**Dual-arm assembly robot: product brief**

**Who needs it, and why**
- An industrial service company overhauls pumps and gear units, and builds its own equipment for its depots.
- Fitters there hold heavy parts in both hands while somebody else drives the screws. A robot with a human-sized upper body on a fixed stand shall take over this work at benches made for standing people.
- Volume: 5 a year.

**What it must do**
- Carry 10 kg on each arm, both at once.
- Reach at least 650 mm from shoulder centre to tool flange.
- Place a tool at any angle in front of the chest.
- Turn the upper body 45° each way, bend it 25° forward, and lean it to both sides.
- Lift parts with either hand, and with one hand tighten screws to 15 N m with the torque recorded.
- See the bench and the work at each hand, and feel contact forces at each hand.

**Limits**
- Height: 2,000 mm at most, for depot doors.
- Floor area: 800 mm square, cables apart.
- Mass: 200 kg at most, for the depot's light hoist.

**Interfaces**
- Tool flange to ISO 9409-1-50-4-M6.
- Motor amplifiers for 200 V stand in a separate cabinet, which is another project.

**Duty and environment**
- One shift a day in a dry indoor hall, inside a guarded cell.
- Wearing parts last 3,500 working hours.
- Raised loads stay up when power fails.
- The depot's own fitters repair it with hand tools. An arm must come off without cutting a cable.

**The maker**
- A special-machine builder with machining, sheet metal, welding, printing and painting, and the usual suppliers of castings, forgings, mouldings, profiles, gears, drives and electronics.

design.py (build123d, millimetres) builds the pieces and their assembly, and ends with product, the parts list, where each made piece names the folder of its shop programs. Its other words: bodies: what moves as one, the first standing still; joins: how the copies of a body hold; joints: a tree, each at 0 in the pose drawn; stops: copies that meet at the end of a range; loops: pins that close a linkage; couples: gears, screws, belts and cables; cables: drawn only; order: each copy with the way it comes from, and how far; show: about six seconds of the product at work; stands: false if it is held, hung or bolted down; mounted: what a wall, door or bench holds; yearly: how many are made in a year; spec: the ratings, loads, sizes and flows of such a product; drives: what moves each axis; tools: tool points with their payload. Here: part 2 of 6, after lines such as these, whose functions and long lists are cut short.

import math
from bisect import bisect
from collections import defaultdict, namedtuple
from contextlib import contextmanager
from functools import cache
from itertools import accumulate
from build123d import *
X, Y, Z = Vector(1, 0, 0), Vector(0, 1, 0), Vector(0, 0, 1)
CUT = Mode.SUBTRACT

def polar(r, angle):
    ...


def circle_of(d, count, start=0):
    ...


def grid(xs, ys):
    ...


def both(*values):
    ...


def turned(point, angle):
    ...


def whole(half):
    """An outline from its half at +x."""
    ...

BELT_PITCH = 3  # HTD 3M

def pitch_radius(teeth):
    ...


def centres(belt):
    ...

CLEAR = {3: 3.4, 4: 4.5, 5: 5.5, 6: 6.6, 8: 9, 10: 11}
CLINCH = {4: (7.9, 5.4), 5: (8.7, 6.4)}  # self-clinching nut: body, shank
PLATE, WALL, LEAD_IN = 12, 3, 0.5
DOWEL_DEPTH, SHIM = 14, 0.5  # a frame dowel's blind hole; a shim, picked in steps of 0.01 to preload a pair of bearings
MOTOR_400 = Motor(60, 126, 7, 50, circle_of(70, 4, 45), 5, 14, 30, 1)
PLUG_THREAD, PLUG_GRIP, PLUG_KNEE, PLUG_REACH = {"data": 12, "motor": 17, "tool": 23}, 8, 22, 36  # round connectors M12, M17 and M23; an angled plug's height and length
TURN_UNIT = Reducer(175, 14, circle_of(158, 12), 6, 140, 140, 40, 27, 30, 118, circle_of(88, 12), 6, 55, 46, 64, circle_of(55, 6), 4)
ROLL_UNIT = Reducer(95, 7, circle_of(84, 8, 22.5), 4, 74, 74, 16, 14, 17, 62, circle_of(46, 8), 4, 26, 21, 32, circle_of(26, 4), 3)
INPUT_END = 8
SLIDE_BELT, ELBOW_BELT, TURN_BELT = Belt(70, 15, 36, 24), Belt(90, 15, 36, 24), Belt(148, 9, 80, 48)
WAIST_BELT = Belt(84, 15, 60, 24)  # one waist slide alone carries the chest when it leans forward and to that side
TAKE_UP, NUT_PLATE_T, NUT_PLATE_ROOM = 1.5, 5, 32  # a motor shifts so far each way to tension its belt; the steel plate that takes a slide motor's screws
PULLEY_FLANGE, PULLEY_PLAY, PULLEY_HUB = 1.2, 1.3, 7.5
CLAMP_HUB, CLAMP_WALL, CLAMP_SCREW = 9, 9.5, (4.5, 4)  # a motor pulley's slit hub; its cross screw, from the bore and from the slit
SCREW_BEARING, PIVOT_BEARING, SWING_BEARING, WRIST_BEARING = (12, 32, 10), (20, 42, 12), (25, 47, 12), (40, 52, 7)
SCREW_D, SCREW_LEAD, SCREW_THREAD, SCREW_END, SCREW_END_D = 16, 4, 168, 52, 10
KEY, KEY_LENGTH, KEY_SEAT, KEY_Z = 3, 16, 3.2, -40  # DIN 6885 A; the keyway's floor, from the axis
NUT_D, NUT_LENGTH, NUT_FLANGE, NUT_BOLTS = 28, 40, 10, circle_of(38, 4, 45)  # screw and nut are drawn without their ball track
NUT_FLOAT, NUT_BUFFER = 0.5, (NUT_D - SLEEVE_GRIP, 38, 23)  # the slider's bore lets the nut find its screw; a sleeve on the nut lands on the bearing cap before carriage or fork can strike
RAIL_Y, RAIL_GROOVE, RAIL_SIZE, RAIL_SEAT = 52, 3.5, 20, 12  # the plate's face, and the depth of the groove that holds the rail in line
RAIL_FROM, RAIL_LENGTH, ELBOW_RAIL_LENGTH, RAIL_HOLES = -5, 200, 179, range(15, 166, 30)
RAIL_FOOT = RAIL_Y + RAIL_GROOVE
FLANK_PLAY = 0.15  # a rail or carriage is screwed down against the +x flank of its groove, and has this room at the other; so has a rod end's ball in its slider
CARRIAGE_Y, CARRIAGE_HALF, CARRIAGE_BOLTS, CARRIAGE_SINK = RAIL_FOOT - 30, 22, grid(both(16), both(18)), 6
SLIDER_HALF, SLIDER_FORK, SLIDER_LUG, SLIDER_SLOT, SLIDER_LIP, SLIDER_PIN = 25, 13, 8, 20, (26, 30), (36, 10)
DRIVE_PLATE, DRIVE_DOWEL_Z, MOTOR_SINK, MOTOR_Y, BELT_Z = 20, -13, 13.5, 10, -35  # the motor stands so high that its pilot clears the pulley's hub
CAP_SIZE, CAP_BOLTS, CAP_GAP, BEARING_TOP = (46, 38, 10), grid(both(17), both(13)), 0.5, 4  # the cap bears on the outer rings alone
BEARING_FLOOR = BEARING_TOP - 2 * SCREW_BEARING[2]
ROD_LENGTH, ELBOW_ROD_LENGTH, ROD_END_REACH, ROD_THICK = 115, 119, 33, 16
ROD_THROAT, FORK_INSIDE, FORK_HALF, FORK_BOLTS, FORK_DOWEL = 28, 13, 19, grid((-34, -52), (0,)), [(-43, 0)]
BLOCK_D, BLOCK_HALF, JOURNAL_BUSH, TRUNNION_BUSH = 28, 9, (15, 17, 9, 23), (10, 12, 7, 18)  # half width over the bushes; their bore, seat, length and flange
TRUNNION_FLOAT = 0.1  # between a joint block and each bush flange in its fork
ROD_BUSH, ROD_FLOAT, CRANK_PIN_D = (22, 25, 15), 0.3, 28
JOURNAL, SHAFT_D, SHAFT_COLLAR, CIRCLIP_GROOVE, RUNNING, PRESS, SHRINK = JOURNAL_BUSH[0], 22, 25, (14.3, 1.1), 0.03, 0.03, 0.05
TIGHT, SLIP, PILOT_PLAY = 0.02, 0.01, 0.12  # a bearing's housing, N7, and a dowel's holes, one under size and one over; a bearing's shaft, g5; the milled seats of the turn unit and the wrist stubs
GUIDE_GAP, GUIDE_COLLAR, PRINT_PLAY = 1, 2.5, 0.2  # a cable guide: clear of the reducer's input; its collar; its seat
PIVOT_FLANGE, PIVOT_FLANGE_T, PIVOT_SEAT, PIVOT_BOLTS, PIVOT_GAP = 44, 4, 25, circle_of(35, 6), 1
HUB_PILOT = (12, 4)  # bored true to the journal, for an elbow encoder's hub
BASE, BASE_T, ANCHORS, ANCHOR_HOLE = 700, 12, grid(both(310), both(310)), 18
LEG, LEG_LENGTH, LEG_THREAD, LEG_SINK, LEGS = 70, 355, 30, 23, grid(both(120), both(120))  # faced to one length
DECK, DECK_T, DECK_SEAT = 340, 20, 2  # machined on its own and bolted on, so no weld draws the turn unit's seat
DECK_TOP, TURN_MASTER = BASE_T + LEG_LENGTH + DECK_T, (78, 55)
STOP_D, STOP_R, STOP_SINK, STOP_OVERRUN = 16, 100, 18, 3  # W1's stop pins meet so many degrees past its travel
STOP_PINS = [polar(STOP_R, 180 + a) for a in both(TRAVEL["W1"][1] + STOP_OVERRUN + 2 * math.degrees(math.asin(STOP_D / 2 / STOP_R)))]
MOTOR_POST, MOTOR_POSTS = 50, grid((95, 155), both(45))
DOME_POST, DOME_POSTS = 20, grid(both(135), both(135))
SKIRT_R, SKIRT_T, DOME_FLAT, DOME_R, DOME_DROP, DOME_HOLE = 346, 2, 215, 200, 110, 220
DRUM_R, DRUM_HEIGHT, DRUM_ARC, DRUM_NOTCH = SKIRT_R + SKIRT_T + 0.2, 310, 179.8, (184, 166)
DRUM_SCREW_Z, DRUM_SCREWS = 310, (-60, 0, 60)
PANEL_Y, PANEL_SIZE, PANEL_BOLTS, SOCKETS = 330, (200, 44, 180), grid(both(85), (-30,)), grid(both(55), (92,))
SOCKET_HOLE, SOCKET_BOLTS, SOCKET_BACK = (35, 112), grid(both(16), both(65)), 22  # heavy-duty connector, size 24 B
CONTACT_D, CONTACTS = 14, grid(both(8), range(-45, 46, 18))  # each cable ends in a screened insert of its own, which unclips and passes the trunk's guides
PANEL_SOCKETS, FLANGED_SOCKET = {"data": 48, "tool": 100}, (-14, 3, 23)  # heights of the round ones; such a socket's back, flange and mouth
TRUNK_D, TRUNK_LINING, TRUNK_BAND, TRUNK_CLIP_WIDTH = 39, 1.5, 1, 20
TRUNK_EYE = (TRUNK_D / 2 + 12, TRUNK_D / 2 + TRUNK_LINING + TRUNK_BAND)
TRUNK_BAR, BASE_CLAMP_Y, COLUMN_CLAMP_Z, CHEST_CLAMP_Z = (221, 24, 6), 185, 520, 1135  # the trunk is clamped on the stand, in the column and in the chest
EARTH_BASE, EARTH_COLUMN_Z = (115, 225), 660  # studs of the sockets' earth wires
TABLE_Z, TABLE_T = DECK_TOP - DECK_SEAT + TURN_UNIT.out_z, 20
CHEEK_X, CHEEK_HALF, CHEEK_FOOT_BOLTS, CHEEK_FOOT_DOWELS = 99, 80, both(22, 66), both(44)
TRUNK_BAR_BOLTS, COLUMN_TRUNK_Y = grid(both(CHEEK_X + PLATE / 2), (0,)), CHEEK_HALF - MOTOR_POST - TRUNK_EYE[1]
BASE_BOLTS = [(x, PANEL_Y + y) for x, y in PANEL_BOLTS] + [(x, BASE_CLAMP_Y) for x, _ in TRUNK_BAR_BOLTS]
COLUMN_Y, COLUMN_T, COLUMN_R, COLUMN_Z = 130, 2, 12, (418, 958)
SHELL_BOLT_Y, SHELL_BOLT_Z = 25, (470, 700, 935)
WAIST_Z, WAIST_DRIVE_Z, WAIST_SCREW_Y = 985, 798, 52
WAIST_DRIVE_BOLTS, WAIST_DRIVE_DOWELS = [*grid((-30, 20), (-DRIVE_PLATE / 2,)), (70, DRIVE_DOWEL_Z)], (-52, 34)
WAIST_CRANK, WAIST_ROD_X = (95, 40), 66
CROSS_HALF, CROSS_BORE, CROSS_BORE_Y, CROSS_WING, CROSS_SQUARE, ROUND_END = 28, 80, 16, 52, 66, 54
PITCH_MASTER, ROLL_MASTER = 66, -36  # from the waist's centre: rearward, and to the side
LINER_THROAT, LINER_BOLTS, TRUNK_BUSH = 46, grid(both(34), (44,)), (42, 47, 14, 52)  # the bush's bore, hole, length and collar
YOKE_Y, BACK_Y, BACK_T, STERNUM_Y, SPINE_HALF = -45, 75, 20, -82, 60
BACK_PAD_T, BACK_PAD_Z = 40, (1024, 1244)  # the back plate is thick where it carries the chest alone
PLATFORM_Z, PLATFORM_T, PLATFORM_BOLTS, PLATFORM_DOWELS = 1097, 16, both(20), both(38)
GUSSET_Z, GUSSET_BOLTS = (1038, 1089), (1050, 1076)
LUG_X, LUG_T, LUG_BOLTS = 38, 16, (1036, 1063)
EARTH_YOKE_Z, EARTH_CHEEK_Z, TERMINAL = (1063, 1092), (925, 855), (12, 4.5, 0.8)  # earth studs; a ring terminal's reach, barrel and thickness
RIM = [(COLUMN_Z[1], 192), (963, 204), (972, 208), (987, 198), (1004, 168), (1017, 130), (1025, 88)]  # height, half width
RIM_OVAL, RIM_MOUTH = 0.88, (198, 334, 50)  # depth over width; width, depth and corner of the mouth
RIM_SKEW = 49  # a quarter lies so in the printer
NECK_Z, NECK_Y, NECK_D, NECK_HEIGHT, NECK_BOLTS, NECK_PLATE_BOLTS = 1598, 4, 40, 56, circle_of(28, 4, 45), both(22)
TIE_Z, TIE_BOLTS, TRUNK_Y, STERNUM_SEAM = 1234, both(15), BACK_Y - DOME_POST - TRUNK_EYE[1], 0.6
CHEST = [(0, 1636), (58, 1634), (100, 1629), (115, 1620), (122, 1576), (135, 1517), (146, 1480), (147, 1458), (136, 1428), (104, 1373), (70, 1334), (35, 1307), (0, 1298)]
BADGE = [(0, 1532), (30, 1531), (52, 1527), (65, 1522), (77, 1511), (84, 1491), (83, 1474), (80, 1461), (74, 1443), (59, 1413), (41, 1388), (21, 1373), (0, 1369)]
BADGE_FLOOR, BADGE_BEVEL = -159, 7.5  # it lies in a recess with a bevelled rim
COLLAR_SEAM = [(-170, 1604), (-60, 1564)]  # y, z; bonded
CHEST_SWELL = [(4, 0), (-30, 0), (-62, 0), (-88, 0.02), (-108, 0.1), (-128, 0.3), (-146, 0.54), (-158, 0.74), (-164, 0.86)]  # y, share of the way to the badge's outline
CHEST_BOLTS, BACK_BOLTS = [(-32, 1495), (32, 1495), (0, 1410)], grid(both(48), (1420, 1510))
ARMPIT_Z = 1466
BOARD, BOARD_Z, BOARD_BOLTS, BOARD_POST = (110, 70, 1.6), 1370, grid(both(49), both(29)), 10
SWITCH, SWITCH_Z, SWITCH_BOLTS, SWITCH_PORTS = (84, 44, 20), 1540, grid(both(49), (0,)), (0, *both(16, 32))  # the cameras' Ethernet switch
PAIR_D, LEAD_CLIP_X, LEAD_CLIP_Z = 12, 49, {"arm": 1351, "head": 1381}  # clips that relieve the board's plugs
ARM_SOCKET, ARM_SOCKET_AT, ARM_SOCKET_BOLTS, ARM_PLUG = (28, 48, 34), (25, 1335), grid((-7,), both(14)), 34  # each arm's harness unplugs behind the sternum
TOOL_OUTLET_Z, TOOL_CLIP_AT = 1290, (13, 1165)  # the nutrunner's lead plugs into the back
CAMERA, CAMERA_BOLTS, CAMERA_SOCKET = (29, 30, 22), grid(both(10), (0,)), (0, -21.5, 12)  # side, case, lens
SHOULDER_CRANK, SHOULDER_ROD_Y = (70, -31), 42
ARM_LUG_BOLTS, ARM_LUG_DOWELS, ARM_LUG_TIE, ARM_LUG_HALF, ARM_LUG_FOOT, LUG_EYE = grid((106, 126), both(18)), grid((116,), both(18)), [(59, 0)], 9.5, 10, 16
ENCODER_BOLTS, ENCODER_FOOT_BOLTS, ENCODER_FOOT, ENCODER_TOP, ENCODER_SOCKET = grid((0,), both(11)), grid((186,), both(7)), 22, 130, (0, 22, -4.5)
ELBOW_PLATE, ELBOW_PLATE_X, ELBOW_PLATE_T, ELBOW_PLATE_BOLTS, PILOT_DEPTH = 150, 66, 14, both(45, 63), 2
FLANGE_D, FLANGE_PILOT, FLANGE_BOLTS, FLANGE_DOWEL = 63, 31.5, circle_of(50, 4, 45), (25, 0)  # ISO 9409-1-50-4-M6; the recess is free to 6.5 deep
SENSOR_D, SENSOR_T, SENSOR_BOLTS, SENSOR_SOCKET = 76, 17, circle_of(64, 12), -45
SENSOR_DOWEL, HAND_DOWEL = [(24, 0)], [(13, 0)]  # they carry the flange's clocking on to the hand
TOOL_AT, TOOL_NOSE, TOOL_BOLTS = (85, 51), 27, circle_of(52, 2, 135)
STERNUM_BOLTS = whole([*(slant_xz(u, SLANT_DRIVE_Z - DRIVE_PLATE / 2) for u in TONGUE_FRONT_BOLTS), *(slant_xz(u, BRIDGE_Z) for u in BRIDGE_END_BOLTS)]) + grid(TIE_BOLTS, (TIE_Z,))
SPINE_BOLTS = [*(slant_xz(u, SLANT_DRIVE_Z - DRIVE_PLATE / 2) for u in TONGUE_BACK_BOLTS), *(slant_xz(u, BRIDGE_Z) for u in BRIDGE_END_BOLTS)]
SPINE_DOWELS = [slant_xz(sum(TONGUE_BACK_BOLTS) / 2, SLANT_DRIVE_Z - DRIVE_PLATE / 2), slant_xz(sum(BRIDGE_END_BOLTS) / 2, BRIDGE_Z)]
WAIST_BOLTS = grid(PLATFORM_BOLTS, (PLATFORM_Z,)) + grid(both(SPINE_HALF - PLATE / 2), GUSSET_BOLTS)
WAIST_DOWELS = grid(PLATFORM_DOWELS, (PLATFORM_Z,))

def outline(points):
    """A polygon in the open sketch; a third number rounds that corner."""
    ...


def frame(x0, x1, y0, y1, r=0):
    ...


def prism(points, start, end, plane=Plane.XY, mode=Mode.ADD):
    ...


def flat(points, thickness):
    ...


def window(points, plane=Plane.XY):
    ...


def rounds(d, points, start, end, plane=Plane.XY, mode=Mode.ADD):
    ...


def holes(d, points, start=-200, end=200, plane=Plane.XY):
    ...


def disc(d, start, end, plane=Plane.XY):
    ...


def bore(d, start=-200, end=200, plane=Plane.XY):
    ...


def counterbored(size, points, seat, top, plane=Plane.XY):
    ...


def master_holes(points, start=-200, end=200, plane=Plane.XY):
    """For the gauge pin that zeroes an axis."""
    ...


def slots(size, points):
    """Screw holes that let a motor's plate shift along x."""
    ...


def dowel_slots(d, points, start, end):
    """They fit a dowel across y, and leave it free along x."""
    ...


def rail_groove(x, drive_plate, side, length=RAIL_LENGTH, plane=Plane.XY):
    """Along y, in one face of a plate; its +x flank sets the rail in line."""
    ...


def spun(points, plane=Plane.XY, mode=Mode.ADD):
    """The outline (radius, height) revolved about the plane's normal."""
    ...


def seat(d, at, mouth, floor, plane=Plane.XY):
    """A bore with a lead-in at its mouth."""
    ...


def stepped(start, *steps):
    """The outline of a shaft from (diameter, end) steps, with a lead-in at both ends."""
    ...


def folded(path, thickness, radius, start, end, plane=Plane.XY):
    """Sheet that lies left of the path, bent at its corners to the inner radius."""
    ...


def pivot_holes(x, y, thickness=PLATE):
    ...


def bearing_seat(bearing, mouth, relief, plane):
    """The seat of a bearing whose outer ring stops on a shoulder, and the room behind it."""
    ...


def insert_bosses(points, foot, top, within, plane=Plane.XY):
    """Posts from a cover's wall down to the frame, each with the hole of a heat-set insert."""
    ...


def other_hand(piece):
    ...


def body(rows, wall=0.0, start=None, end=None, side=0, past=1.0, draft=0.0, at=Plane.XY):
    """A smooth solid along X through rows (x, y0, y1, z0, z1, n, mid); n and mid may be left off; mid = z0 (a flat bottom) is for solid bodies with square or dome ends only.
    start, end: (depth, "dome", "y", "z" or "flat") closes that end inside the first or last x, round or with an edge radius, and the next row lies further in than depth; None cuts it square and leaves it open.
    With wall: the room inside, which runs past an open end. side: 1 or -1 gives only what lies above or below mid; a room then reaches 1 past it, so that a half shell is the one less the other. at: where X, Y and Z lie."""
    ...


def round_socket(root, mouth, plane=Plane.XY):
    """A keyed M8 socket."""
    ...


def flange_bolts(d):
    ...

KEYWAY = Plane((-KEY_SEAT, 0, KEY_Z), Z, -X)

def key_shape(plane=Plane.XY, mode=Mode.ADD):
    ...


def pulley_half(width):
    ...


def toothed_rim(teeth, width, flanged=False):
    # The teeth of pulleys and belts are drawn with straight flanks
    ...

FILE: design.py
def hub_radius(shaft):
    return shaft / 2 + (5.5 if shaft == SCREW_END_D else CLAMP_WALL)


def clamp_screw(width, shaft):
    return [(-shaft / 2 - CLAMP_SCREW[0], pulley_half(width) + CLAMP_HUB - 4)]


def make_pulley(teeth, width, shaft):
    """A ball screw's is keyed, and a motor's clamps its shaft; each also has a set screw on the shaft's flat."""
    half, r = pulley_half(width), hub_radius(shaft)
    with BuildPart() as pulley:
        toothed_rim(teeth, width, flanged=shaft != SCREW_END_D)
        if shaft == SCREW_END_D:
            disc(2 * r, half, half + PULLEY_HUB)
            window(frame(-KEY_SEAT - KEY - 0.2, 0, -KEY / 2, KEY / 2))
        else:
            disc(2 * r, half, half + CLAMP_HUB)
            prism(frame(-r - 1, 0, -0.5, 0.5), half, half + CLAMP_HUB, mode=CUT)
            prism(frame(-r - 1, -1, -r - 1, r + 1), half, half + 0.8, mode=CUT)
            holes(4, clamp_screw(width, shaft), 0, r, Plane.XZ)
            holes(CLEAR[4], clamp_screw(width, shaft), -r, 0, Plane.XZ)
            holes(7.3, clamp_screw(width, shaft), -r, -CLAMP_SCREW[1], Plane.XZ)
        bore(shaft)
        holes(4, [(0, half + PULLEY_HUB / 2)], 0, r + 1, Plane.YZ)
    return pulley.part


def make_hollow_pulley(belt, u):
    """Bored to sit over a reducer's input end, which stops on its web."""
    with BuildPart() as pulley:
        toothed_rim(belt.driven, belt.width)
        bore(u.in_d, 0, 20)
        bore(u.in_d, -20, -3)
        bore(u.bore)
        holes(CLEAR[u.in_screw], u.in_bolts)
    return pulley.part


def make_belt(belt):
    """The driven pulley turns about z, the motor's lies along +x."""
    r1, r2, c = pitch_radius(belt.driven), pitch_radius(belt.driver), centres(belt)
    a = math.acos((r1 - r2) / c)
    wrap, run = r1 * (math.pi - a), c * math.sin(a)

    def along(s, h):
        t = math.pi - s / r1 if s < wrap else a - max(s - wrap - run, 0) / r2
        share = min(max((s - wrap) / run, 0), 1)
        r = r1 + (r2 - r1) * share + h
        return c * share + r * math.cos(t), r * math.sin(t)

    tooth = [(-1.05, -0.38), (-0.5, -1.53), (0.5, -1.53), (1.05, -0.38)]
    upper = [along(k * BELT_PITCH + u, h) for k in range(belt.teeth // 2 + 1) for u, h in tooth][2:-2]
    (x1, y1), (x2, y2) = along(wrap, 0.8), along(wrap + run, 0.8)
    with BuildPart() as loop:
        with BuildSketch():
            with BuildLine():
                Line((x1, y1), (x2, y2))
                ThreePointArc((x2, y2), (c + r2 + 0.8, 0), (x2, -y2))
                Line((x2, -y2), (x1, -y1))
                ThreePointArc((x1, -y1), (-r1 - 0.8, 0), (x1, y1))
            make_face()
        extrude(amount=belt.width / 2, both=True)
        window(upper + [(x, -y) for x, y in upper[::-1]])
    return loop.part


def make_ball_screw():
    with BuildPart() as screw:
        spun(stepped(-SCREW_END, (SCREW_END_D, -25), (SCREW_BEARING[0], BEARING_TOP), (SCREW_D, SCREW_THREAD), (20, SCREW_THREAD + 3)))
        prism(frame(SCREW_END_D / 2 - 0.5, 9, -9, 9), -SCREW_END, -30, mode=CUT)  # flat for the pulley's set screw
        key_shape(KEYWAY, CUT)
    return screw.part


def make_ball_nut():
    top = SLIDER_LUG + NUT_FLANGE
    with BuildPart() as nut:
        spun(stepped(top - NUT_LENGTH, (NUT_D, SLIDER_LUG), (48, top)))
        prism(frame(-30, 30, -19.5, 19.5), -NUT_LENGTH, top, mode=Mode.INTERSECT)
        bore(SCREW_D + 0.1)
        holes(CLEAR[5], NUT_BOLTS)
    return nut.part


def rail_section(play):
    half = RAIL_SIZE / 2 + play
    return [(x, RAIL_FOOT - h) for x, h in whole([(half, 0), (half, 7), (half - 3, 10), (half - 3, 14), (half, 17), (half, RAIL_SIZE + play)])]


def make_rail(length):
    with BuildPart() as rail:
        prism(rail_section(0), RAIL_FROM, RAIL_FROM + length)
        holes(CLEAR[5], grid((0,), RAIL_HOLES), plane=Plane.XZ)
        holes(9.5, grid((0,), RAIL_HOLES), RAIL_SEAT - RAIL_FOOT, 0, Plane.XZ)
    return rail.part


def make_carriage():
    with BuildPart() as carriage:
        flat(frame(-CARRIAGE_HALF, CARRIAGE_HALF, CARRIAGE_Y, RAIL_FOOT - 4.6), 58)
        flat(frame(0.5 - CARRIAGE_HALF, CARRIAGE_HALF - 0.5, CARRIAGE_Y + 0.5, RAIL_FOOT - 4.6), 86)  # end caps with wipers
        window(rail_section(0.05))
        holes(5, CARRIAGE_BOLTS, -CARRIAGE_Y - 8, -CARRIAGE_Y, Plane.XZ)
    return carriage.part


def make_rod_end_eye():
    with BuildPart() as eye:
        disc(26, -4, 4, Plane.XZ)
        spun(stepped(11, (9, 19), (10, 48)))
        Sphere(9.55, rotation=(90, 0, 0), mode=CUT)
    return eye.part


def make_rod_end_ball():
    with BuildPart() as ball:
        Sphere(9.5, rotation=(90, 0, 0))
        disc(12, -SLIDER_SLOT / 2, SLIDER_SLOT / 2, Plane.XZ)
        bore(10, plane=Plane.XZ)
    return ball.part


def make_socket():
    with BuildPart() as socket:
        prism(frame(-21.5, 21.5, -70, 70, 4), 0, 4)
        prism(frame(-21.5, 21.5, -60, 60, 4), 0, 29)
        prism(frame(-17, 17, -55, 55), -SOCKET_BACK, 0)
        prism(frame(-17.5, 17.5, -56, 56, 2), 20, 29, mode=CUT)
        prism(frame(14, 18, 34, 38), 20, 28)  # key: the right socket has it at the other end
        holes(CONTACT_D, CONTACTS, 12, 20)
        rounds(7, grid(both(35), (16,)), -27, 27, Plane.YZ)  # pegs for the plug's levers
        holes(CLEAR[4], SOCKET_BOLTS)
    return socket.part


def make_socket_right():
    return other_hand(make_socket())


def make_camera():
    side, case, lens = CAMERA
    with BuildPart() as camera:
        prism(frame(-side / 2, side / 2, -side / 2, side / 2, 2), 0, case)
        spun(stepped(case - 1, (24, case + lens - 6), (28, case + lens)))
        bore(22, case + lens - 2, case + lens)
        holes(3, CAMERA_BOLTS, 0, 6)
        round_socket(side / 2, -CAMERA_SOCKET[1], Plane(Z * CAMERA_SOCKET[2], X, -Y))
    return camera.part


def make_force_sensor():
    with BuildPart() as sensor:
        spun(stepped(-SENSOR_T, (SENSOR_D, 0), (FLANGE_PILOT - SLIP, 5)))
        round_socket(SENSOR_D / 2 - 1, -SENSOR_SOCKET, Plane(Z * (-SENSOR_T / 2), Y, -X))
        counterbored(6, FLANGE_BOLTS, -5, -SENSOR_T)
        holes(4, SENSOR_BOLTS, -SENSOR_T, 8 - SENSOR_T)
        dowel_slots(6, [FLANGE_DOWEL], -5, 0)
        dowel_slots(4, SENSOR_DOWEL, -SENSOR_T, 5 - SENSOR_T)
        bore(20, -SENSOR_T, 3 - SENSOR_T)
    return sensor.part


def make_encoder_head():
    with BuildPart() as head:
        spun(stepped(-13, (26, -9), (32, 0)))
        bore(16.2, -13, -8.9)
        holes(3, ENCODER_BOLTS, -6, 0)
        round_socket(14, ENCODER_SOCKET[1], Plane(Z * ENCODER_SOCKET[2], X, Y))
    return head.part


def make_encoder_hub():
    with BuildPart() as hub:
        spun(stepped(-30, (8, -16.5 - HUB_PILOT[1]), (HUB_PILOT[0] - SLIP, -17), (16, -9)))
        for side in (-1, 1):  # spanner flats
            prism(frame(-9, 9, side * 7, side * 9), -16.5, -13, mode=CUT)
    return hub.part


def make_nutrunner_gearhead():
    with BuildPart() as gearhead:
        spun(stepped(0, (34, 38), (42, 65)))
        prism([turned(p, 45) for p in whole([(8, -33, 6), (20, -8, 6), (20, 8, 6), (8, 33, 6)])], 0, 10)
        holes(CLEAR[6], TOOL_BOLTS)
        bore(15.1, 0, 40)
        for angle in range(-40, 320, 72):  # set screws of the collar
            holes(3, [(0, 44)], 19, 22, Plane.YZ.rotated((0, 0, angle)))
    return gearhead.part


def make_nutrunner_motor():
    with BuildPart() as motor:
        spun(stepped(65, (38, 146)))
        prism(frame(10, 20, -10, 2), 86, 145)
        holes(3, grid((-4,), (106, 126)), 18, 21, Plane.YZ)
    return motor.part


def make_nutrunner_electronics():
    with BuildPart() as box:
        spun(stepped(146, (40, 190)))
        prism([(44, 52, 3), (6, 52, 3), (6, 190, 3), (32, 190, 3), (44, 182, 3)], -8, 26, Plane.YZ)
        prism(frame(7, 28, 90, 187, 3), 26, 33, Plane.YZ)
        prism(frame(10, 22, 77, 83, 2.9), 26, 29, Plane.YZ)  # button
        holes(5, [(17, 61)], 24, 26, Plane.YZ)
        holes(3.5, grid((10,), (102, 134)), 31, 33, Plane.YZ)  # the lid's screws
        for angle in range(-215, 25, 47):  # lamp windows
            prism(frame(-3.5, 3.5, 150, 162, 1.5), 18.5, 21, Plane.YZ.rotated((0, 0, angle - 10)), CUT)
        bore(42.2, 40, 65)
        bore(38, 65, 146)
    return box.part


def make_nutrunner_nose():
    with BuildPart() as nose:
        spun(stepped(-118, (TOOL_NOSE, 0)))
        bore(15.1)
    return nose.part


def make_nutrunner_spindle():
    with BuildPart() as spindle:
        spun(stepped(-142, (15, 39.9)))
        prism(frame(-4.75, 4.75, -4.75, 4.75), -153, -142)  # 3/8 inch square
    return spindle.part


def make_nut_socket():
    with BuildPart() as socket:
        spun(stepped(-208, (12, -188), (16, -176), (18, -158), (20, -152), (18, -142)))
        prism(frame(-4.75, 4.75, -4.75, 4.75), -154, -142, mode=CUT)
        prism(circle_of(9.3, 6), -208, -200, mode=CUT)
    return socket.part


def make_nutrunner_plug():
    with BuildPart() as plug:
        spun(stepped(190, (31, 226), (32, 240), (27, 258)))
        holes(3, [(0, 249)], 11.5, 14, Plane.YZ.rotated((0, 0, 25)))  # set screw
    return plug.part


def make_nutrunner_boot():
    with BuildPart() as boot:
        spun([(0, 258), (14, 258), (12, 310), (8, 366), (9.5, 368), (9.5, 372), (0, 372)])
    return boot.part


def make_ring_terminal():
    reach, barrel, thick = TERMINAL
    with BuildPart() as terminal:
        disc(8.5, 0, thick)
        prism(frame(0, reach - 4, -1.7, 1.7), 0, thick)
        rounds(barrel, [(0, barrel / 2 + 0.1)], reach - 5, reach, Plane.YZ)
        holes(barrel - 2 * thick, [(0, barrel / 2 + 0.1)], plane=Plane.YZ)
        bore(4.3)
    return terminal.part


def clip_eye(d):
    return d / 2 + 7, d / 2 + 1.5


def make_cable_clip(d):
    """Nylon P-clip: the screw stands at the origin, the cables run along y."""
    with BuildPart() as clip:
        prism(frame(-6, clip_eye(d)[0], -5, 5), 0, 3)
        rounds(d + 3, [clip_eye(d)], -5, 5, Plane.XZ)
        holes(d, [clip_eye(d)], plane=Plane.XZ)
        bore(CLEAR[4])
    return clip.part


def make_trunk_clip():
    """Steel P-clip, drawn as it closes on the trunk: the screw stands at the origin, the cables run along y."""
    half, inner = TRUNK_CLIP_WIDTH / 2, TRUNK_D + 2 * TRUNK_LINING
    with BuildPart() as clip:
        prism(frame(-9, TRUNK_EYE[0], -half, half), 0, 2 * TRUNK_BAND)
        rounds(inner + 2 * TRUNK_BAND, [TRUNK_EYE], -half, half, Plane.XZ)
        holes(inner, [TRUNK_EYE], plane=Plane.XZ)
        bore(CLEAR[6])
    return clip.part


def make_trunk_clip_lining():
    with BuildPart() as lining:
        rounds(TRUNK_D + 2 * TRUNK_LINING, [TRUNK_EYE], *both(TRUNK_CLIP_WIDTH / 2 + 1), Plane.XZ)
        holes(TRUNK_D, [TRUNK_EYE], plane=Plane.XZ)
    return lining.part


# ---------------------------------------------------------------- screw slides and pivots


def motor_place(belt):
    across = math.sqrt(centres(belt) ** 2 - MOTOR_Y**2)
    return across if belt is ELBOW_BELT else -across, MOTOR_Y


def belt_angle(belt):
    x, y = motor_place(belt)
    return math.degrees(math.atan2(y, x))


def drive_seats(belt, screw_x, screw_ys):
    """In a drive plate: the seat of each screw's bearings, room for its rail and carriage, and its motor's pocket with play to tension the belt."""
    half, (dx, dy) = MOTOR_400.side / 2 + TAKE_UP, motor_place(belt)
    motors = [(screw_x + dx, y + math.copysign(dy, y)) for y in screw_ys]
    wide, narrow = CARRIAGE_HALF + 1.5, RAIL_SIZE / 2 + 3
    sink = whole([(wide, CARRIAGE_Y - 1.5, 3.5), (wide, RAIL_Y + 0.5, 3.5), (narrow, RAIL_Y + 0.5), (narrow, RAIL_FOOT + 1, 3.5)])
    for y in screw_ys:
        seat(SCREW_BEARING[1], (screw_x, y), 0, BEARING_FLOOR)
        holes(SCREW_BEARING[1] - 6, [(screw_x, y)])
        holes(CLEAR[4], [(screw_x + a, y + b) for a, b in CAP_BOLTS])
        prism([(screw_x + a, y + math.copysign(b, y), *r) for a, b, *r in sink], -CARRIAGE_SINK, 0, mode=CUT)
    prism(frame(motors[0][0] - half, motors[0][0] + half, motors[0][1] - half, motors[-1][1] + half, 6.5), -MOTOR_SINK, 0, mode=CUT)
    holes(MOTOR_400.pilot + 2 * TAKE_UP, motors)
    holes(CLEAR[5] + 2 * TAKE_UP, [(x + a, y + b) for x, y in motors for a, b in MOTOR_400.bolts])


def make_motor_nut_plate():
    half = MOTOR_400.side / 2
    with BuildPart() as plate:
        prism(frame(-half, half, -half, half, 6), 0, NUT_PLATE_T)
        bore(42)
        holes(5, MOTOR_400.bolts)
    return plate.part


def make_slider():
    (lip, back), tip = SLIDER_LIP, SLIDER_PIN[0] + 12
    with BuildPart() as slider:
        flat([(-21, -19, 6), (tip, -19), (tip, back), (-21, back)], 2 * SLIDER_LUG)
        flat([(-21, 0), (-21, SLIDER_SLOT, 4.5), (-lip, SLIDER_SLOT), (-lip, back), (0, back), (0, 0)], 2 * SLIDER_LUG)
        flat(frame(-lip, lip, SLIDER_SLOT, back), 2 * SLIDER_HALF)
        flat(frame(lip, tip, SLIDER_SLOT, back), 2 * SLIDER_FORK)
        flat(frame(lip, tip, -19, 0), 2 * SLIDER_FORK)
        window(frame(20, 70, -FLANK_PLAY, SLIDER_SLOT, 6.5))
        window([(18, -19), (25, -12, 8), (60, -12), (60, -19)])
        window(frame(-CARRIAGE_HALF - FLANK_PLAY, CARRIAGE_HALF, CARRIAGE_Y, back))  # the lips back up the carriage's screws against the rod's moment
        for side in (-1, 1):
            seat(NUT_D + NUT_FLOAT, (0, 0), side * SLIDER_LUG, 0)
        holes(5, NUT_BOLTS)
        counterbored(5, CARRIAGE_BOLTS, 3 - CARRIAGE_Y, -SLIDER_SLOT, Plane.XZ)
        holes(10 - TIGHT, [(SLIDER_PIN[0], 0)], -back, 40 - back, Plane.XZ)  # the dowel stops on the floor, and is knocked out through it
        holes(CLEAR[5], [(SLIDER_PIN[0], 0)], plane=Plane.XZ)
    return slider.part


def make_bearing_cap():
    length, width, thick = CAP_SIZE
    with BuildPart() as cap:
        prism(frame(-length / 2, length / 2, -width / 2, width / 2, 4), CAP_GAP, CAP_GAP + thick)
        seat(SCREW_BEARING[1], (0, 0), CAP_GAP, BEARING_TOP)
        bore(SCREW_BEARING[1] - 6)
        holes(4, CAP_BOLTS)
    return cap.part


def make_push_rod():
    """The joint block's trunnions lie on x; the rod runs along -y."""
    shank = ROD_LENGTH - ROD_END_REACH
    with BuildPart() as rod:
        flat(whole([(FORK_INSIDE, -ROD_THROAT), (FORK_INSIDE, -ROD_THROAT - 32, 4), (ROD_THICK / 2, -ROD_THROAT - 44, 10), (ROD_THICK / 2, -shank)]), ROD_THICK)
        holes(5, FORK_BOLTS, plane=Plane.YZ)
        holes(6 - TIGHT, FORK_DOWEL, plane=Plane.YZ)
        bore(10, shank - 22, shank, Plane.XZ)
    return rod.part


def make_fork_cheek():
    eye, thick = TRUNNION_BUSH[1] / 2 + 3.5, FORK_HALF - FORK_INSIDE
    with BuildPart() as cheek:
        prism([turned(p, -90) for p in whole([(eye, eye, eye - 0.5), (eye, -8, 20), (ROD_THICK / 2, -20, 20), (ROD_THICK / 2, -ROD_THROAT - 30, 3)])], 0, thick)
        for mouth in (0, thick):
            seat(TRUNNION_BUSH[1], (0, 0), mouth, thick / 2)
        holes(CLEAR[5], FORK_BOLTS)
        holes(6 + TIGHT, FORK_DOWEL)
    return cheek.part


def make_elbow_rod():
    eye, shank = ROD_BUSH[1] / 2 + 6, ELBOW_ROD_LENGTH - ROD_END_REACH
    with BuildPart() as rod:
        flat(whole([(eye, eye, eye - 1), (eye, -10, 20), (ROD_THICK / 2, -34, 30), (ROD_THICK / 2, -shank)]), ROD_THICK)
        for side in (-1, 1):
            seat(ROD_BUSH[1], (0, 0), side * ROD_THICK / 2, 0)
        bore(10, shank - 22, shank, Plane.XZ)
    return rod.part


def joint_block_blank():
    trunnion, shoulder = TRUNNION_BUSH[0] - RUNNING, FORK_INSIDE - 1 - TRUNNION_FLOAT
    with BuildPart() as blank:
        spun(stepped(-FORK_HALF, (trunnion, -shoulder), (BLOCK_D, shoulder), (trunnion, FORK_HALF)))
    return blank.part


def make_joint_block():
    """The spider of a rod's universal joint, in one piece with its trunnions; they lie on z, and the cross shaft on y."""
    blank, face = joint_block_blank(), BLOCK_HALF - 1
    with BuildPart() as block:
        add(blank)
        for side in (-1, 1):
            window(frame(-BLOCK_D, BLOCK_D, side * face, side * BLOCK_D))
            seat(JOURNAL_BUSH[1], (0, 0), side * face, 0, Plane.XZ)
    return block.part


def cross_shaft(rod_at, seat_end, collar, fit):
    """Its lugs stop on the collar; a joint block runs on each end, inside a thrust washer and a circlip."""
    inner, outer, r, neck = rod_at - BLOCK_HALF - RUNNING, rod_at + BLOCK_HALF + 1 + RUNNING, (JOURNAL - RUNNING) / 2, SHAFT_D / 2 - 0.25
    (groove, wide), seated = CIRCLIP_GROOVE, (SHAFT_D + fit) / 2
    half = [(seated, seat_end), (neck, seat_end + 1), (neck, inner), (r, inner), (r, outer), (groove / 2, outer), (groove / 2, outer + wide), (r, outer + wide), (r, outer + 2.5), (r - LEAD_IN, outer + 3), (0, outer + 3)]
    middle = [(seated, collar[0]), (SHAFT_COLLAR / 2, collar[0]), (SHAFT_COLLAR / 2, collar[1]), (seated, collar[1])]
    with BuildPart() as shaft:
        spun([(a, -b) for a, b in half[::-1]] + middle + half)
    return shaft.part


def make_shoulder_cross_shaft():
    return cross_shaft(SHOULDER_ROD_Y, ARM_LUG_HALF + 4, (ARM_LUG_HALF, ARM_LUG_HALF + 2), SHRINK)


def make_waist_cross_shaft():
    return cross_shaft(WAIST_ROD_X, LUG_X + LUG_T / 2, both(LUG_X - LUG_T / 2), PRESS)


def make_pivot_pin():
    ring = -PLATE - PIVOT_GAP
    with BuildPart() as pin:
        spun(stepped(ring - PIVOT_BEARING[2], (PIVOT_BEARING[0] - SLIP, ring + SHIM), (PIVOT_SEAT - RUNNING, 0), (PIVOT_FLANGE, PIVOT_FLANGE_T)))
        bore(8, PIVOT_FLANGE_T - 17, PIVOT_FLANGE_T)  # M8 for a puller, and for an elbow encoder's hub
        seat(HUB_PILOT[0], (0, 0), PIVOT_FLANGE_T, PIVOT_FLANGE_T - HUB_PILOT[1])
        holes(CLEAR[4], PIVOT_BOLTS)
    return pin.part


# ---------------------------------------------------------------- stand


def make_base_plate():
    with BuildPart() as plate:
        prism(frame(-BASE / 2, BASE / 2, -BASE / 2, BASE / 2, 40), 0, BASE_T)
        holes(ANCHOR_HOLE, ANCHORS)
        window(frame(-85, 85, -300, 235, 20))
        for side in (-1, 1):
            window(frame(side * 125, side * 300, -85, 85, 20))
        with Locations(*((x, y, 0) for x, y in LEGS)), Locations(Rot(180, 0, 0)):
            CounterSinkHole(CLEAR[10] / 2, LEG_SINK / 2, BASE_T, 90)
        holes(6, BASE_BOLTS)
        holes(4, whole([EARTH_BASE]))
    return plate.part


def make_leg():
    with BuildPart() as leg:
        spun(stepped(0, (LEG, LEG_LENGTH)))
        bore(10, 0, LEG_THREAD)
        bore(10, LEG_LENGTH - LEG_THREAD, LEG_LENGTH)
    return leg.part


def make_deck():
    with BuildPart() as deck:
        prism(frame(-DECK / 2, DECK / 2, -DECK / 2, DECK / 2, 15), -DECK_T, 0)
        for angle in (90, 180, 270):
            window([turned(p, angle) for p in frame(115, 220, -75, 75, 30)])
        bore(TURN_UNIT.d + 2, -DECK_SEAT, 0)
        seat(TURN_UNIT.pilot + PILOT_PLAY, (0, 0), -DECK_SEAT, -DECK_T)
        holes(STOP_D - TIGHT, STOP_PINS)
        holes(6, TURN_UNIT.bolts + MOTOR_POSTS + DOME_POSTS)
        holes(CLEAR[10], LEGS)
        master_holes([turned(TURN_MASTER, -90)])
    return deck.part


def guide_seat(u, face, way):
    """In a plate whose face bears on a hollow reducer's output: the way for a cable guide, and the recess that shuts its collar in."""
    bore(u.bore + 5)
    bore(u.shaft + 8, face, face + way * (GUIDE_COLLAR + 0.1))


def cable_guide(u, height, wall):
    """Keeps the cables off a reducer's fast hollow input; z = 0 on the output's face."""
    r, neck, collar, foot = u.bore / 2 - GUIDE_GAP, (u.bore + 5) / 2 - PRINT_PLAY, (u.shaft + 8) / 2 - PRINT_PLAY, -u.out_z - u.depth - INPUT_END - 9
    with BuildPart() as guide:
        spun([(r - wall, foot, wall / 2), (r, foot), (r, 0), (collar, 0), (collar, GUIDE_COLLAR), (neck, GUIDE_COLLAR), (neck, height), (r - wall, height, 3)])
    return guide.part


def make_trunk_guide():
    return cable_guide(TURN_UNIT, TABLE_T, 1.6)


def make_roll_guide():
    return cable_guide(ROLL_UNIT, ELBOW_PLATE_T - PILOT_DEPTH, 1)


def make_trunk_bar():
    length, width, thick = TRUNK_BAR
    with BuildPart() as bar:
        prism(frame(*both(length / 2, width / 2), 3), -thick, 0)
        holes(CLEAR[6], TRUNK_BAR_BOLTS)
        for x, _ in TRUNK_BAR_BOLTS:
            window(frame(x, 2 * x, *both(CLEAR[6] / 2)))
        holes(6, [(-TRUNK_EYE[0], 0)])
    return bar.part


def make_turn_motor_plate():
    at = centres(TURN_BELT)
    with BuildPart() as plate:
        prism(frame(82, 168, -58, 58, 8), 0, 6)
        holes(MOTOR_400.pilot + 0.5, [(at, 0)])
        holes(5, [(at + x, y) for x, y in MOTOR_400.bolts])
        slots(6, MOTOR_POSTS)
    return plate.part


def dome_line(grow):
    """Ends and middles of the skirt dome's two arcs, from its crown, and the end of its lip."""
    knuckle = 2 * (SKIRT_R - DOME_FLAT - DOME_R / 2)
    centre = Vector(DOME_FLAT, DOME_R) + Vector(polar(DOME_R - knuckle, -60))
    crown = [Vector(DOME_FLAT, DOME_R) + Vector(polar(DOME_R + grow, a)) for a in (-90, -75, -60)]
    return [Vector(DOME_HOLE / 2, -grow), *crown, *(centre + Vector(polar(knuckle + grow, a)) for a in (-30, 0)), Vector(SKIRT_R + grow, DOME_DROP)]


def make_skirt_dome():
    """Drawn as it is spun, crown down."""
    lines = [dome_line(0), dome_line(SKIRT_T)]
    with BuildPart() as dome:
        with BuildSketch(Plane.XZ):
            with BuildLine():
                for p in lines:
                    Line(p[0], p[1])
                    ThreePointArc(p[1:4])
                    ThreePointArc(p[3:6])
                    Line(p[5], p[6])
                Line(lines[0][0], lines[1][0])
                Line(lines[0][6], lines[1][6])
            make_face()
        revolve()
        holes(CLEAR[6], DOME_POSTS)
        for angle in DRUM_SCREWS:
            holes(CLINCH[4][1], [(0, DECK_TOP + DOME_POST - DRUM_SCREW_Z)], -BASE, BASE, Plane.YZ.rotated((0, 0, angle)))
    return dome.part


@cache
def make_front_skirt():
    """Half of the drum, about -x; it comes off sideways and bares the turn drive."""
    with BuildPart() as skirt:
        with BuildSketch(Plane.YZ):
            outline(frame(DRUM_R, DRUM_R + SKIRT_T, 0, DRUM_HEIGHT))
        revolve(revolution_arc=DRUM_ARC)
        for angle in DRUM_SCREWS:
            holes(CLEAR[5], [(0, DRUM_SCREW_Z - BASE_T)], -BASE, 0, Plane.YZ.rotated((0, 0, angle)))
    return skirt.part


def make_rear_skirt():
    half = make_front_skirt()
    with BuildPart() as skirt:
        add(half)
        prism([(0, 0), *(polar(BASE, 180 + math.degrees(w / DRUM_R)) for w in both(DRUM_NOTCH[0] / 2))], 0, DRUM_NOTCH[1], mode=CUT)
    return skirt.part


PANEL_PATH, PANEL_T = [(-PANEL_SIZE[1], 0), (0, 0), (0, PANEL_SIZE[2])], 4

def make_connector_panel():
    with BuildPart() as panel:
        folded(PANEL_PATH, PANEL_T, PANEL_T, -PANEL_SIZE[0] / 2, PANEL_SIZE[0] / 2, Plane.YZ)
        holes(CLEAR[6], PANEL_BOLTS)
        for x, z in SOCKETS:
            window([(x + a / 2, z + b / 2, 0.5) for a, b in frame(*both(*SOCKET_HOLE))], Plane.XZ)
        holes(4, [(x + a, z + b) for x, z in SOCKETS for a, b in SOCKET_BOLTS], plane=Plane.XZ)
        for use, z in PANEL_SOCKETS.items():
            holes(PLUG_THREAD[use] + 0.5, [(0, z)], plane=Plane.XZ)
            holes(3, [(a, z + b) for a, b in flange_bolts(PLUG_THREAD[use])], plane=Plane.XZ)
    return panel.part


# ---------------------------------------------------------------- column and waist


def make_turntable():
    x, y = CHEEK_X + PLATE - 0.5, COLUMN_Y - COLUMN_T - 1
    with BuildPart() as table:
        prism(frame(-x, x, -y, y, COLUMN_R + 1), -PILOT_DEPTH, TABLE_T)
        seat(TURN_UNIT.out_d + PILOT_PLAY, (0, 0), -PILOT_DEPTH, 0)
        guide_seat(TURN_UNIT, 0, 1)
        holes(CLEAR[6], TURN_UNIT.out_bolts)
        holes(CLEAR[6], grid(both(CHEEK_X + PLATE / 2), CHEEK_FOOT_BOLTS))
        holes(6 - TIGHT, grid(both(CHEEK_X + PLATE / 2), CHEEK_FOOT_DOWELS))
        holes(STOP_D - TIGHT, [(0, -STOP_R)], -PILOT_DEPTH, STOP_SINK - PILOT_DEPTH)
        master_holes([TURN_MASTER])
        for side in (-1, 1):
            prism(frame(side * (CHEEK_X - 4), side * 130, -80, 80, 12), -PILOT_DEPTH, 6, mode=CUT)  # room for the cheeks' screw heads
            prism(frame(side * 18, side * 85, -116, -68, 12), 3, TABLE_T, mode=CUT)
        prism(frame(-85, 85, 68, 116, 12), 3, TABLE_T, mode=CUT)
    return table.part


@cache
def make_column_cheek():
    """x points forward; y is the height above the floor."""
    foot = TABLE_Z + TABLE_T
    with BuildPart() as cheek:
        flat(whole([(CHEEK_HALF, foot), (CHEEK_HALF, WAIST_Z + 4, 10), (26, WAIST_Z + 25, 20)]), PLATE)
        for low, high in ((495, 675), (722, 765)):
            window(frame(-50, 50, low, high, 15))
        window(frame(-50, 22, 820, 912, 15))
        pivot_holes(0, WAIST_Z)
        master_holes([(-PITCH_MASTER, WAIST_Z)])
        rail_groove(WAIST_SCREW_Y, WAIST_DRIVE_Z, 1, RAIL_LENGTH + 20)
        holes(5, [(WAIST_SCREW_Y, WAIST_DRIVE_Z + z) for z in RAIL_HOLES])
        holes(4, grid(both(SHELL_BOLT_Y), SHELL_BOLT_Z))
        counterbored(6, [(y, WAIST_DRIVE_Z + z) for y, z in WAIST_DRIVE_BOLTS], 0.5, -PLATE)
        holes(6 - TIGHT, grid(WAIST_DRIVE_DOWELS, (WAIST_DRIVE_Z + DRIVE_DOWEL_Z,)))
        holes(6 + TIGHT, grid(CHEEK_FOOT_DOWELS, (0,)), -foot, -foot - DOWEL_DEPTH, Plane.XZ)
        holes(6, grid(CHEEK_FOOT_BOLTS, (0,)), -foot, -foot - 21, Plane.XZ)
        holes(4, grid((*EARTH_CHEEK_Z, EARTH_COLUMN_Z), (0,)), CHEEK_HALF - 12, CHEEK_HALF, Plane.YZ)
        holes(6, [(COLUMN_CLAMP_Z, 0)], -CHEEK_HALF, 18 - CHEEK_HALF, Plane.YZ)
    return cheek.part


def make_column_cheek_right():
    return other_hand(make_column_cheek())


def make_waist_drive_plate():
    with BuildPart() as plate:
        prism(frame(-CHEEK_HALF, CHEEK_HALF, -CHEEK_X, CHEEK_X), -DRIVE_PLATE, 0)
        window(frame(-100, -46, -80, 80, 12))
        holes(TRUNK_BUSH[1], [(-COLUMN_TRUNK_Y, 0)])
        drive_seats(WAIST_BELT, WAIST_SCREW_Y, both(CHEEK_X - RAIL_Y))
        for side in (-1, 1):
            holes(6, WAIST_DRIVE_BOLTS, side * CHEEK_X, side * (CHEEK_X - 15), Plane.XZ)
            holes(6 + TIGHT, grid(WAIST_DRIVE_DOWELS, (DRIVE_DOWEL_Z,)), side * CHEEK_X, side * (CHEEK_X - DOWEL_DEPTH), Plane.XZ)
    return plate.part


SHELL_PATH = [(x * (CHEEK_X + PLATE + COLUMN_T), y) for x, y in ((-1, -0.5), (-1, -COLUMN_Y), (1, -COLUMN_Y), (1, -0.5))]


def make_column_shell():
    with BuildPart() as shell:
        folded(SHELL_PATH, COLUMN_T, COLUMN_R, *COLUMN_Z)
        holes(5.5, grid((-SHELL_BOLT_Y,), SHELL_BOLT_Z), plane=Plane.YZ)
    return shell.part


@cache
def make_rim_quarter():
    askew = Plane.XY.rotated((0, 0, RIM_SKEW))
    upright, across = Plane((0, 0, 0), x_dir=Z, z_dir=askew.y_dir), Plane.YZ.rotated((0, 0, RIM_SKEW))
    rows = [(z, -r, r, -r * RIM_OVAL, r * RIM_OVAL, 2, 0) for z, r in RIM]
    side, floor = CHEEK_X + PLATE + COLUMN_T, RIM[0][0]
    with BuildPart() as rim:
        add(body(rows, at=upright))
        add(body(rows, WALL, past=-WALL, at=upright), mode=CUT)
        prism(frame(side, side + 4, -40, -10), SHELL_BOLT_Z[-1] - 8, floor + 1, askew)
        prism(frame(*both(side - 1.5, COLUMN_Y - COLUMN_T - 0.5), COLUMN_R), floor - 1, floor + 10, askew, CUT)  # the floor rests on the column shell's edge
        prism(frame(*both(RIM_MOUTH[0] / 2, RIM_MOUTH[1] / 2), RIM_MOUTH[2]), floor + 10, floor + 120, askew, CUT)
        prism(frame(0, 300, -300, -0.2), 0, 2000, askew, Mode.INTERSECT)  # bonded in pairs
        holes(CLEAR[4], [(-SHELL_BOLT_Y, SHELL_BOLT_Z[-1])], plane=across)
    return rim.part


def make_rim_quarter_right():
    return other_hand(make_rim_quarter())


def round_ends(start, end, plane):
    """The ends of a block's pivot arms are round, so that they turn clear of the carriages."""
    for side in (-1, 1):
        spun(frame(ROUND_END / 2, ROUND_END, side * start, side * end), plane, CUT)


def make_waist_cross():
    """An open cross: the trunk cables pass through its middle."""
    a, side, front, back = CROSS_HALF, CHEEK_X - PIVOT_GAP, YOKE_Y + PIVOT_GAP, BACK_Y - PIVOT_GAP
    with BuildPart() as cross:
        flat(whole([(a, front), (a, -a, 9), (side, -a), (side, a), (CROSS_WING, a, 9), (CROSS_WING, back)]), 2 * a)
        for mouth in both(a):
            seat(CROSS_BORE, (0, CROSS_BORE_Y), mouth, 0)
        holes(4, [(x, CROSS_BORE_Y + y) for x, y in LINER_BOLTS], a - 12, a)
        master_holes([(PITCH_MASTER, 0)], CROSS_WING - DOWEL_DEPTH, CROSS_WING, Plane.YZ)
        master_holes([(ROLL_MASTER, 0)], -back, DOWEL_DEPTH - back, Plane.XZ)
        round_ends(CROSS_SQUARE, side, Plane.YZ)
        for mouth, relief, plane in ((side, 50, Plane.YZ), (-side, -50, Plane.YZ), (-front, 28, Plane.XZ), (-back, -59, Plane.XZ)):
            bearing_seat(PIVOT_BEARING, mouth, relief, plane)
    return cross.part


def make_cross_liner():
    """A bell mouth at each end, over which the trunk rolls as the waist bends."""
    r, throat, a = CROSS_BORE / 2 - PRINT_PLAY, LINER_THROAT / 2, CROSS_HALF
    with BuildPart() as liner:
        with BuildSketch(Plane.XZ):
            with BuildLine():
                ThreePointArc((r - WALL, a + WALL), (throat, 0), (r - WALL, -a - WALL))
                Polyline((r - WALL, -a - WALL), (r - 1, -a - WALL), (r, -a - 2), (r, 5 - a), (r - 6, 5 - a))
                ThreePointArc((r - 6, 5 - a), (throat + WALL, 0), (r - 6, a - 5))
                Polyline((r - 6, a - 5), (r, a - 5), (r, a), (r + 3, a), (r + 3, a + WALL), (r - WALL, a + WALL))
            make_face()
        revolve()
        for x, y in LINER_BOLTS:
            prism([turned(p, math.degrees(math.atan2(y, x))) for p in frame(r - 1, math.hypot(x, y) + 6, -6, 6, 2)], a, a + WALL)
        holes(CLEAR[4], LINER_BOLTS)
    return liner.part


def make_trunk_bush():
    inner, hole, length, collar = TRUNK_BUSH
    with BuildPart() as bush:
        spun([(inner / 2, -length, 2), (hole / 2 - PRINT_PLAY, -length), (hole / 2 - PRINT_PLAY, 0), (collar / 2, 0), (collar / 2, WALL), (inner / 2, WALL, 4)])
    return bush.part


def make_waist_yoke():
    with BuildPart() as yoke:
        flat(whole([(30, WAIST_Z - 30, 28), (30, WAIST_Z + 22, 8), (SPINE_HALF, GUSSET_Z[0]), (SPINE_HALF, PLATFORM_Z + PLATFORM_T / 2)]), PLATE)
        window(frame(-22, 22, WAIST_Z + 48, GUSSET_Z[1] - 6, 8))
        pivot_holes(0, WAIST_Z)
        holes(CLEAR[6], WAIST_BOLTS)
        holes(6 - TIGHT, WAIST_DOWELS)
        holes(CLEAR[8], grid(both(LUG_X), LUG_BOLTS))
        for side in (-1, 1):
            holes(4, grid(EARTH_YOKE_Z, (0,)), side * SPINE_HALF, side * (SPINE_HALF - 12), Plane.YZ)
    return yoke.part


def make_waist_lug():
    """x points forward."""
    root, (x, z) = PLATE - YOKE_Y, (WAIST_CRANK[0], WAIST_Z + WAIST_CRANK[1])
    with BuildPart() as lug:
        flat([(root, z - 4), (x + LUG_EYE + 1, z - 26, 17), (x + LUG_EYE + 1, z + 10, 17), (root + 20, LUG_BOLTS[1] + 14, 4), (root, LUG_BOLTS[1] + 14)], LUG_T)
        for side in (-1, 1):
            seat(SHAFT_D, (x, z), side * LUG_T / 2, 0)
        holes(8, grid(LUG_BOLTS, (0,)), root, root + 18, Plane.YZ)
    return lug.part


def spacer_plate(half, front, thick, bolts):
    """A plate that stands between a front plate and the back plate, tapped in both ends."""
    flat(frame(-half, half, front, BACK_Y), thick)
    for y, depth in ((front, -18), (BACK_Y, 18)):
        holes(6, grid(bolts, (0,)), -y, depth - y, Plane.XZ)


def make_waist_platform():
    with BuildPart() as plate:
        spacer_plate(SPINE_HALF, YOKE_Y, PLATFORM_T, PLATFORM_BOLTS)
        window(frame(-42, 42, -18, 54, 12))
        for y, depth in ((YOKE_Y, -DOWEL_DEPTH), (BACK_Y, DOWEL_DEPTH)):
            holes(6 + TIGHT, grid(PLATFORM_DOWELS, (0,)), -y, depth - y, Plane.XZ)
    return plate.part


def make_waist_gusset():
    middle = sum(GUSSET_Z) / 2
    with BuildPart() as plate:
        spacer_plate(middle - GUSSET_Z[0], YOKE_Y, PLATE, [z - middle for z in GUSSET_BOLTS])
    return plate.part


def make_tie_bar():
    with BuildPart() as bar:
        flat(whole([(22, -20), (22, -6, 12), (32, 6, 4), (32, BACK_Y)]), PLATE)
        spacer_plate(22, STERNUM_Y, PLATE, TIE_BOLTS)
        holes(TRUNK_BUSH[1], [(0, TRUNK_Y)])
    return bar.part


# ---------------------------------------------------------------- chest and head


def make_back_plate():
    """y is the height above the floor; +z is its front."""
    with BuildPart() as plate:
        flat(whole([(32, WAIST_Z - 32, 28), (SPINE_HALF, BACK_PAD_Z[0] - 5, 20), (SPINE_HALF, 1520, 20), (72, 1550, 10), (72, NECK_Z)]), BACK_T)
        prism(frame(-SPINE_HALF, SPINE_HALF, *BACK_PAD_Z), BACK_T / 2 - BACK_PAD_T, 0)
        window(whole([(8.5, TOOL_OUTLET_Z - 8.5, 8), (8.5, 1312, 3), (38, 1312, 12), (38, 1530, 12)]))  # the tool outlet drops into the notch with its cable on
        holes(3, [(x, TOOL_OUTLET_Z + z) for x, z in flange_bolts(PLUG_THREAD["tool"])], -BACK_T / 2, 2)
        holes(4, [TOOL_CLIP_AT], BACK_T / 2 - BACK_PAD_T, BACK_T / 2 - BACK_PAD_T + 13)
        holes(6, [(-TRUNK_EYE[0], CHEST_CLAMP_Z)], BACK_T / 2 - 22, BACK_T / 2)
        window(frame(-36, 36, 1034, 1084, 12))
        holes(PIVOT_FLANGE + 2, [(0, WAIST_Z)], -BACK_T, BACK_T / 2 - PLATE)
        seat(PIVOT_SEAT, (0, WAIST_Z), BACK_T / 2 - PLATE, BACK_T)
        master_holes([(ROLL_MASTER, WAIST_Z)])
        holes(4, [(x, WAIST_Z + y) for x, y in PIVOT_BOLTS] + BACK_BOLTS + [(x, SWITCH_Z + y) for x, y in SWITCH_BOLTS])
        holes(4, whole([(LEAD_CLIP_X, LEAD_CLIP_Z["arm"])]) + [(-LEAD_CLIP_X, LEAD_CLIP_Z["head"])])
        holes(3, [(x, BOARD_Z + y) for x, y in BOARD_BOLTS])
        counterbored(6, WAIST_BOLTS + whole(SPINE_BOLTS) + grid(TIE_BOLTS, (TIE_Z,)), BACK_T / 2 - PLATE, -BACK_PAD_T)
        holes(6 - TIGHT, WAIST_DOWELS + whole(SPINE_DOWELS))
        holes(6, grid(NECK_PLATE_BOLTS, (BACK_T / 2 - 8,)), -NECK_Z, 18 - NECK_Z, Plane.XZ)
    return plate.part


def make_sternum():
    with BuildPart() as plate:
        flat(whole([(0, 1194, 8), (12, 1184, 3), (23, 1190), (33, 1208, 10), (50, 1315), (50, 1520, 20), (72, 1550, 10), (72, NECK_Z)]), PLATE)
        window(frame(-22, 22, 1430, 1550, 12))
        window([(0, PLATE / 2 - STERNUM_SEAM), *whole([(STERNUM_SEAM, PLATE / 2)])], Plane.XZ)
        counterbored(6, STERNUM_BOLTS, 0, PLATE)
        holes(CLEAR[4], CHEST_BOLTS)
        holes(4, whole([(ARM_SOCKET_AT[0] + x, ARM_SOCKET_AT[1] + z) for z, x in ARM_SOCKET_BOLTS]))
        holes(6, grid(NECK_PLATE_BOLTS, (0,)), -NECK_Z, 18 - NECK_Z, Plane.XZ)
    return plate.part


def make_neck_plate():
    with BuildPart() as plate:
        prism(frame(-34, 34, STERNUM_Y - PLATE, BACK_Y + BACK_T - 4, 5), 0, PLATE)
        holes(CLEAR[6], grid(NECK_PLATE_BOLTS, (STERNUM_Y - PLATE / 2, BACK_Y + 8)))
        holes(CLEAR[5], [(x, NECK_Y + y) for x, y in NECK_BOLTS])
        holes(16, [(0, NECK_Y)])
    return plate.part


def make_neck():
    with BuildPart() as neck:
        spun(stepped(0, (NECK_D, 27), (98, 33), (NECK_D, NECK_HEIGHT)))
        bore(16)
        holes(CLEAR[5], NECK_BOLTS)
    return neck.part


def hoop(half, y, inset=0):
    """A smooth closed curve across y from its half in (x, z), top to bottom, drawn in by inset."""
    points = [Vector(x, y, z) for x, z in half]
    ways = [X, *((b - p).normalized() + (p - a).normalized() for a, p, b in zip(points, points[1:], points[2:])), -X]
    points = [p + Y.cross(w.normalized()) * inset for p, w in zip(points, ways)]
    ends = [X * (points[1] - points[0]).length, -X * (points[-1] - points[-2]).length]
    side = Edge.make_spline(points, ends, parameters=list(range(len(points))), scale=False)
    return Wire([side, side.mirror(Plane.YZ)])


def swell(edge, levels, wall=0):
    """A shell's body: its outline draws in toward the badge's as it swells. With wall, the room inside."""
    way, hoops = math.copysign(1, levels[-1][0]), []
    profile = Edge.make_spline([Vector(y, 100 * share) for y, share in levels])
    for k in range(21):
        y, share = (profile @ (k / 20)).X, (profile @ (k / 20)).Y / 100
        half = [(x + (a - x) * share, z + (b - z) * share) for (x, z), (a, b) in zip(edge, BADGE)]
        hoops.append(hoop(half, y - way * wall * (1.7 * share + (k == 0)), wall))
    return Solid.make_loft(hoops)


def section_of(shell, points):
    """What lies inside an outline in (y, z)."""
    with BuildPart() as part:
        add(shell)
        prism(points, -200, 200, Plane.YZ, Mode.INTERSECT)
    return part.part


@cache
def chest_skin():
    nose, rim = CHEST_SWELL[-1][0], STERNUM_Y - PLATE
    with BuildPart() as shell:
        add(swell(CHEST, CHEST_SWELL))
        add(swell(CHEST, CHEST_SWELL, WALL), mode=CUT)
        window([(rim - 2, 1200), (rim - 2, ARMPIT_Z + 8), (-72, ARMPIT_Z + 16), (-72, 1570, 20), (20, 1590), (20, 1200)], Plane.YZ)
        extrude(Face(hoop(BADGE, nose + 1, -BADGE_BEVEL)), BADGE_FLOOR + WALL - nose - 1, dir=Y)
        add(Solid.make_loft([hoop(BADGE, BADGE_FLOOR, -1), hoop(BADGE, nose - 0.5, -BADGE_BEVEL)], ruled=True), mode=CUT)
        insert_bosses(CHEST_BOLTS, -rim, -BADGE_FLOOR - 1, None, Plane.XZ)
        holes(NECK_D + 4, [(0, NECK_Y + 0.5)], NECK_Z, NECK_Z + 60)
    return shell.part


def make_collar():
    return section_of(chest_skin(), [*COLLAR_SEAM, (30, COLLAR_SEAM[1][1]), (30, 1700)])
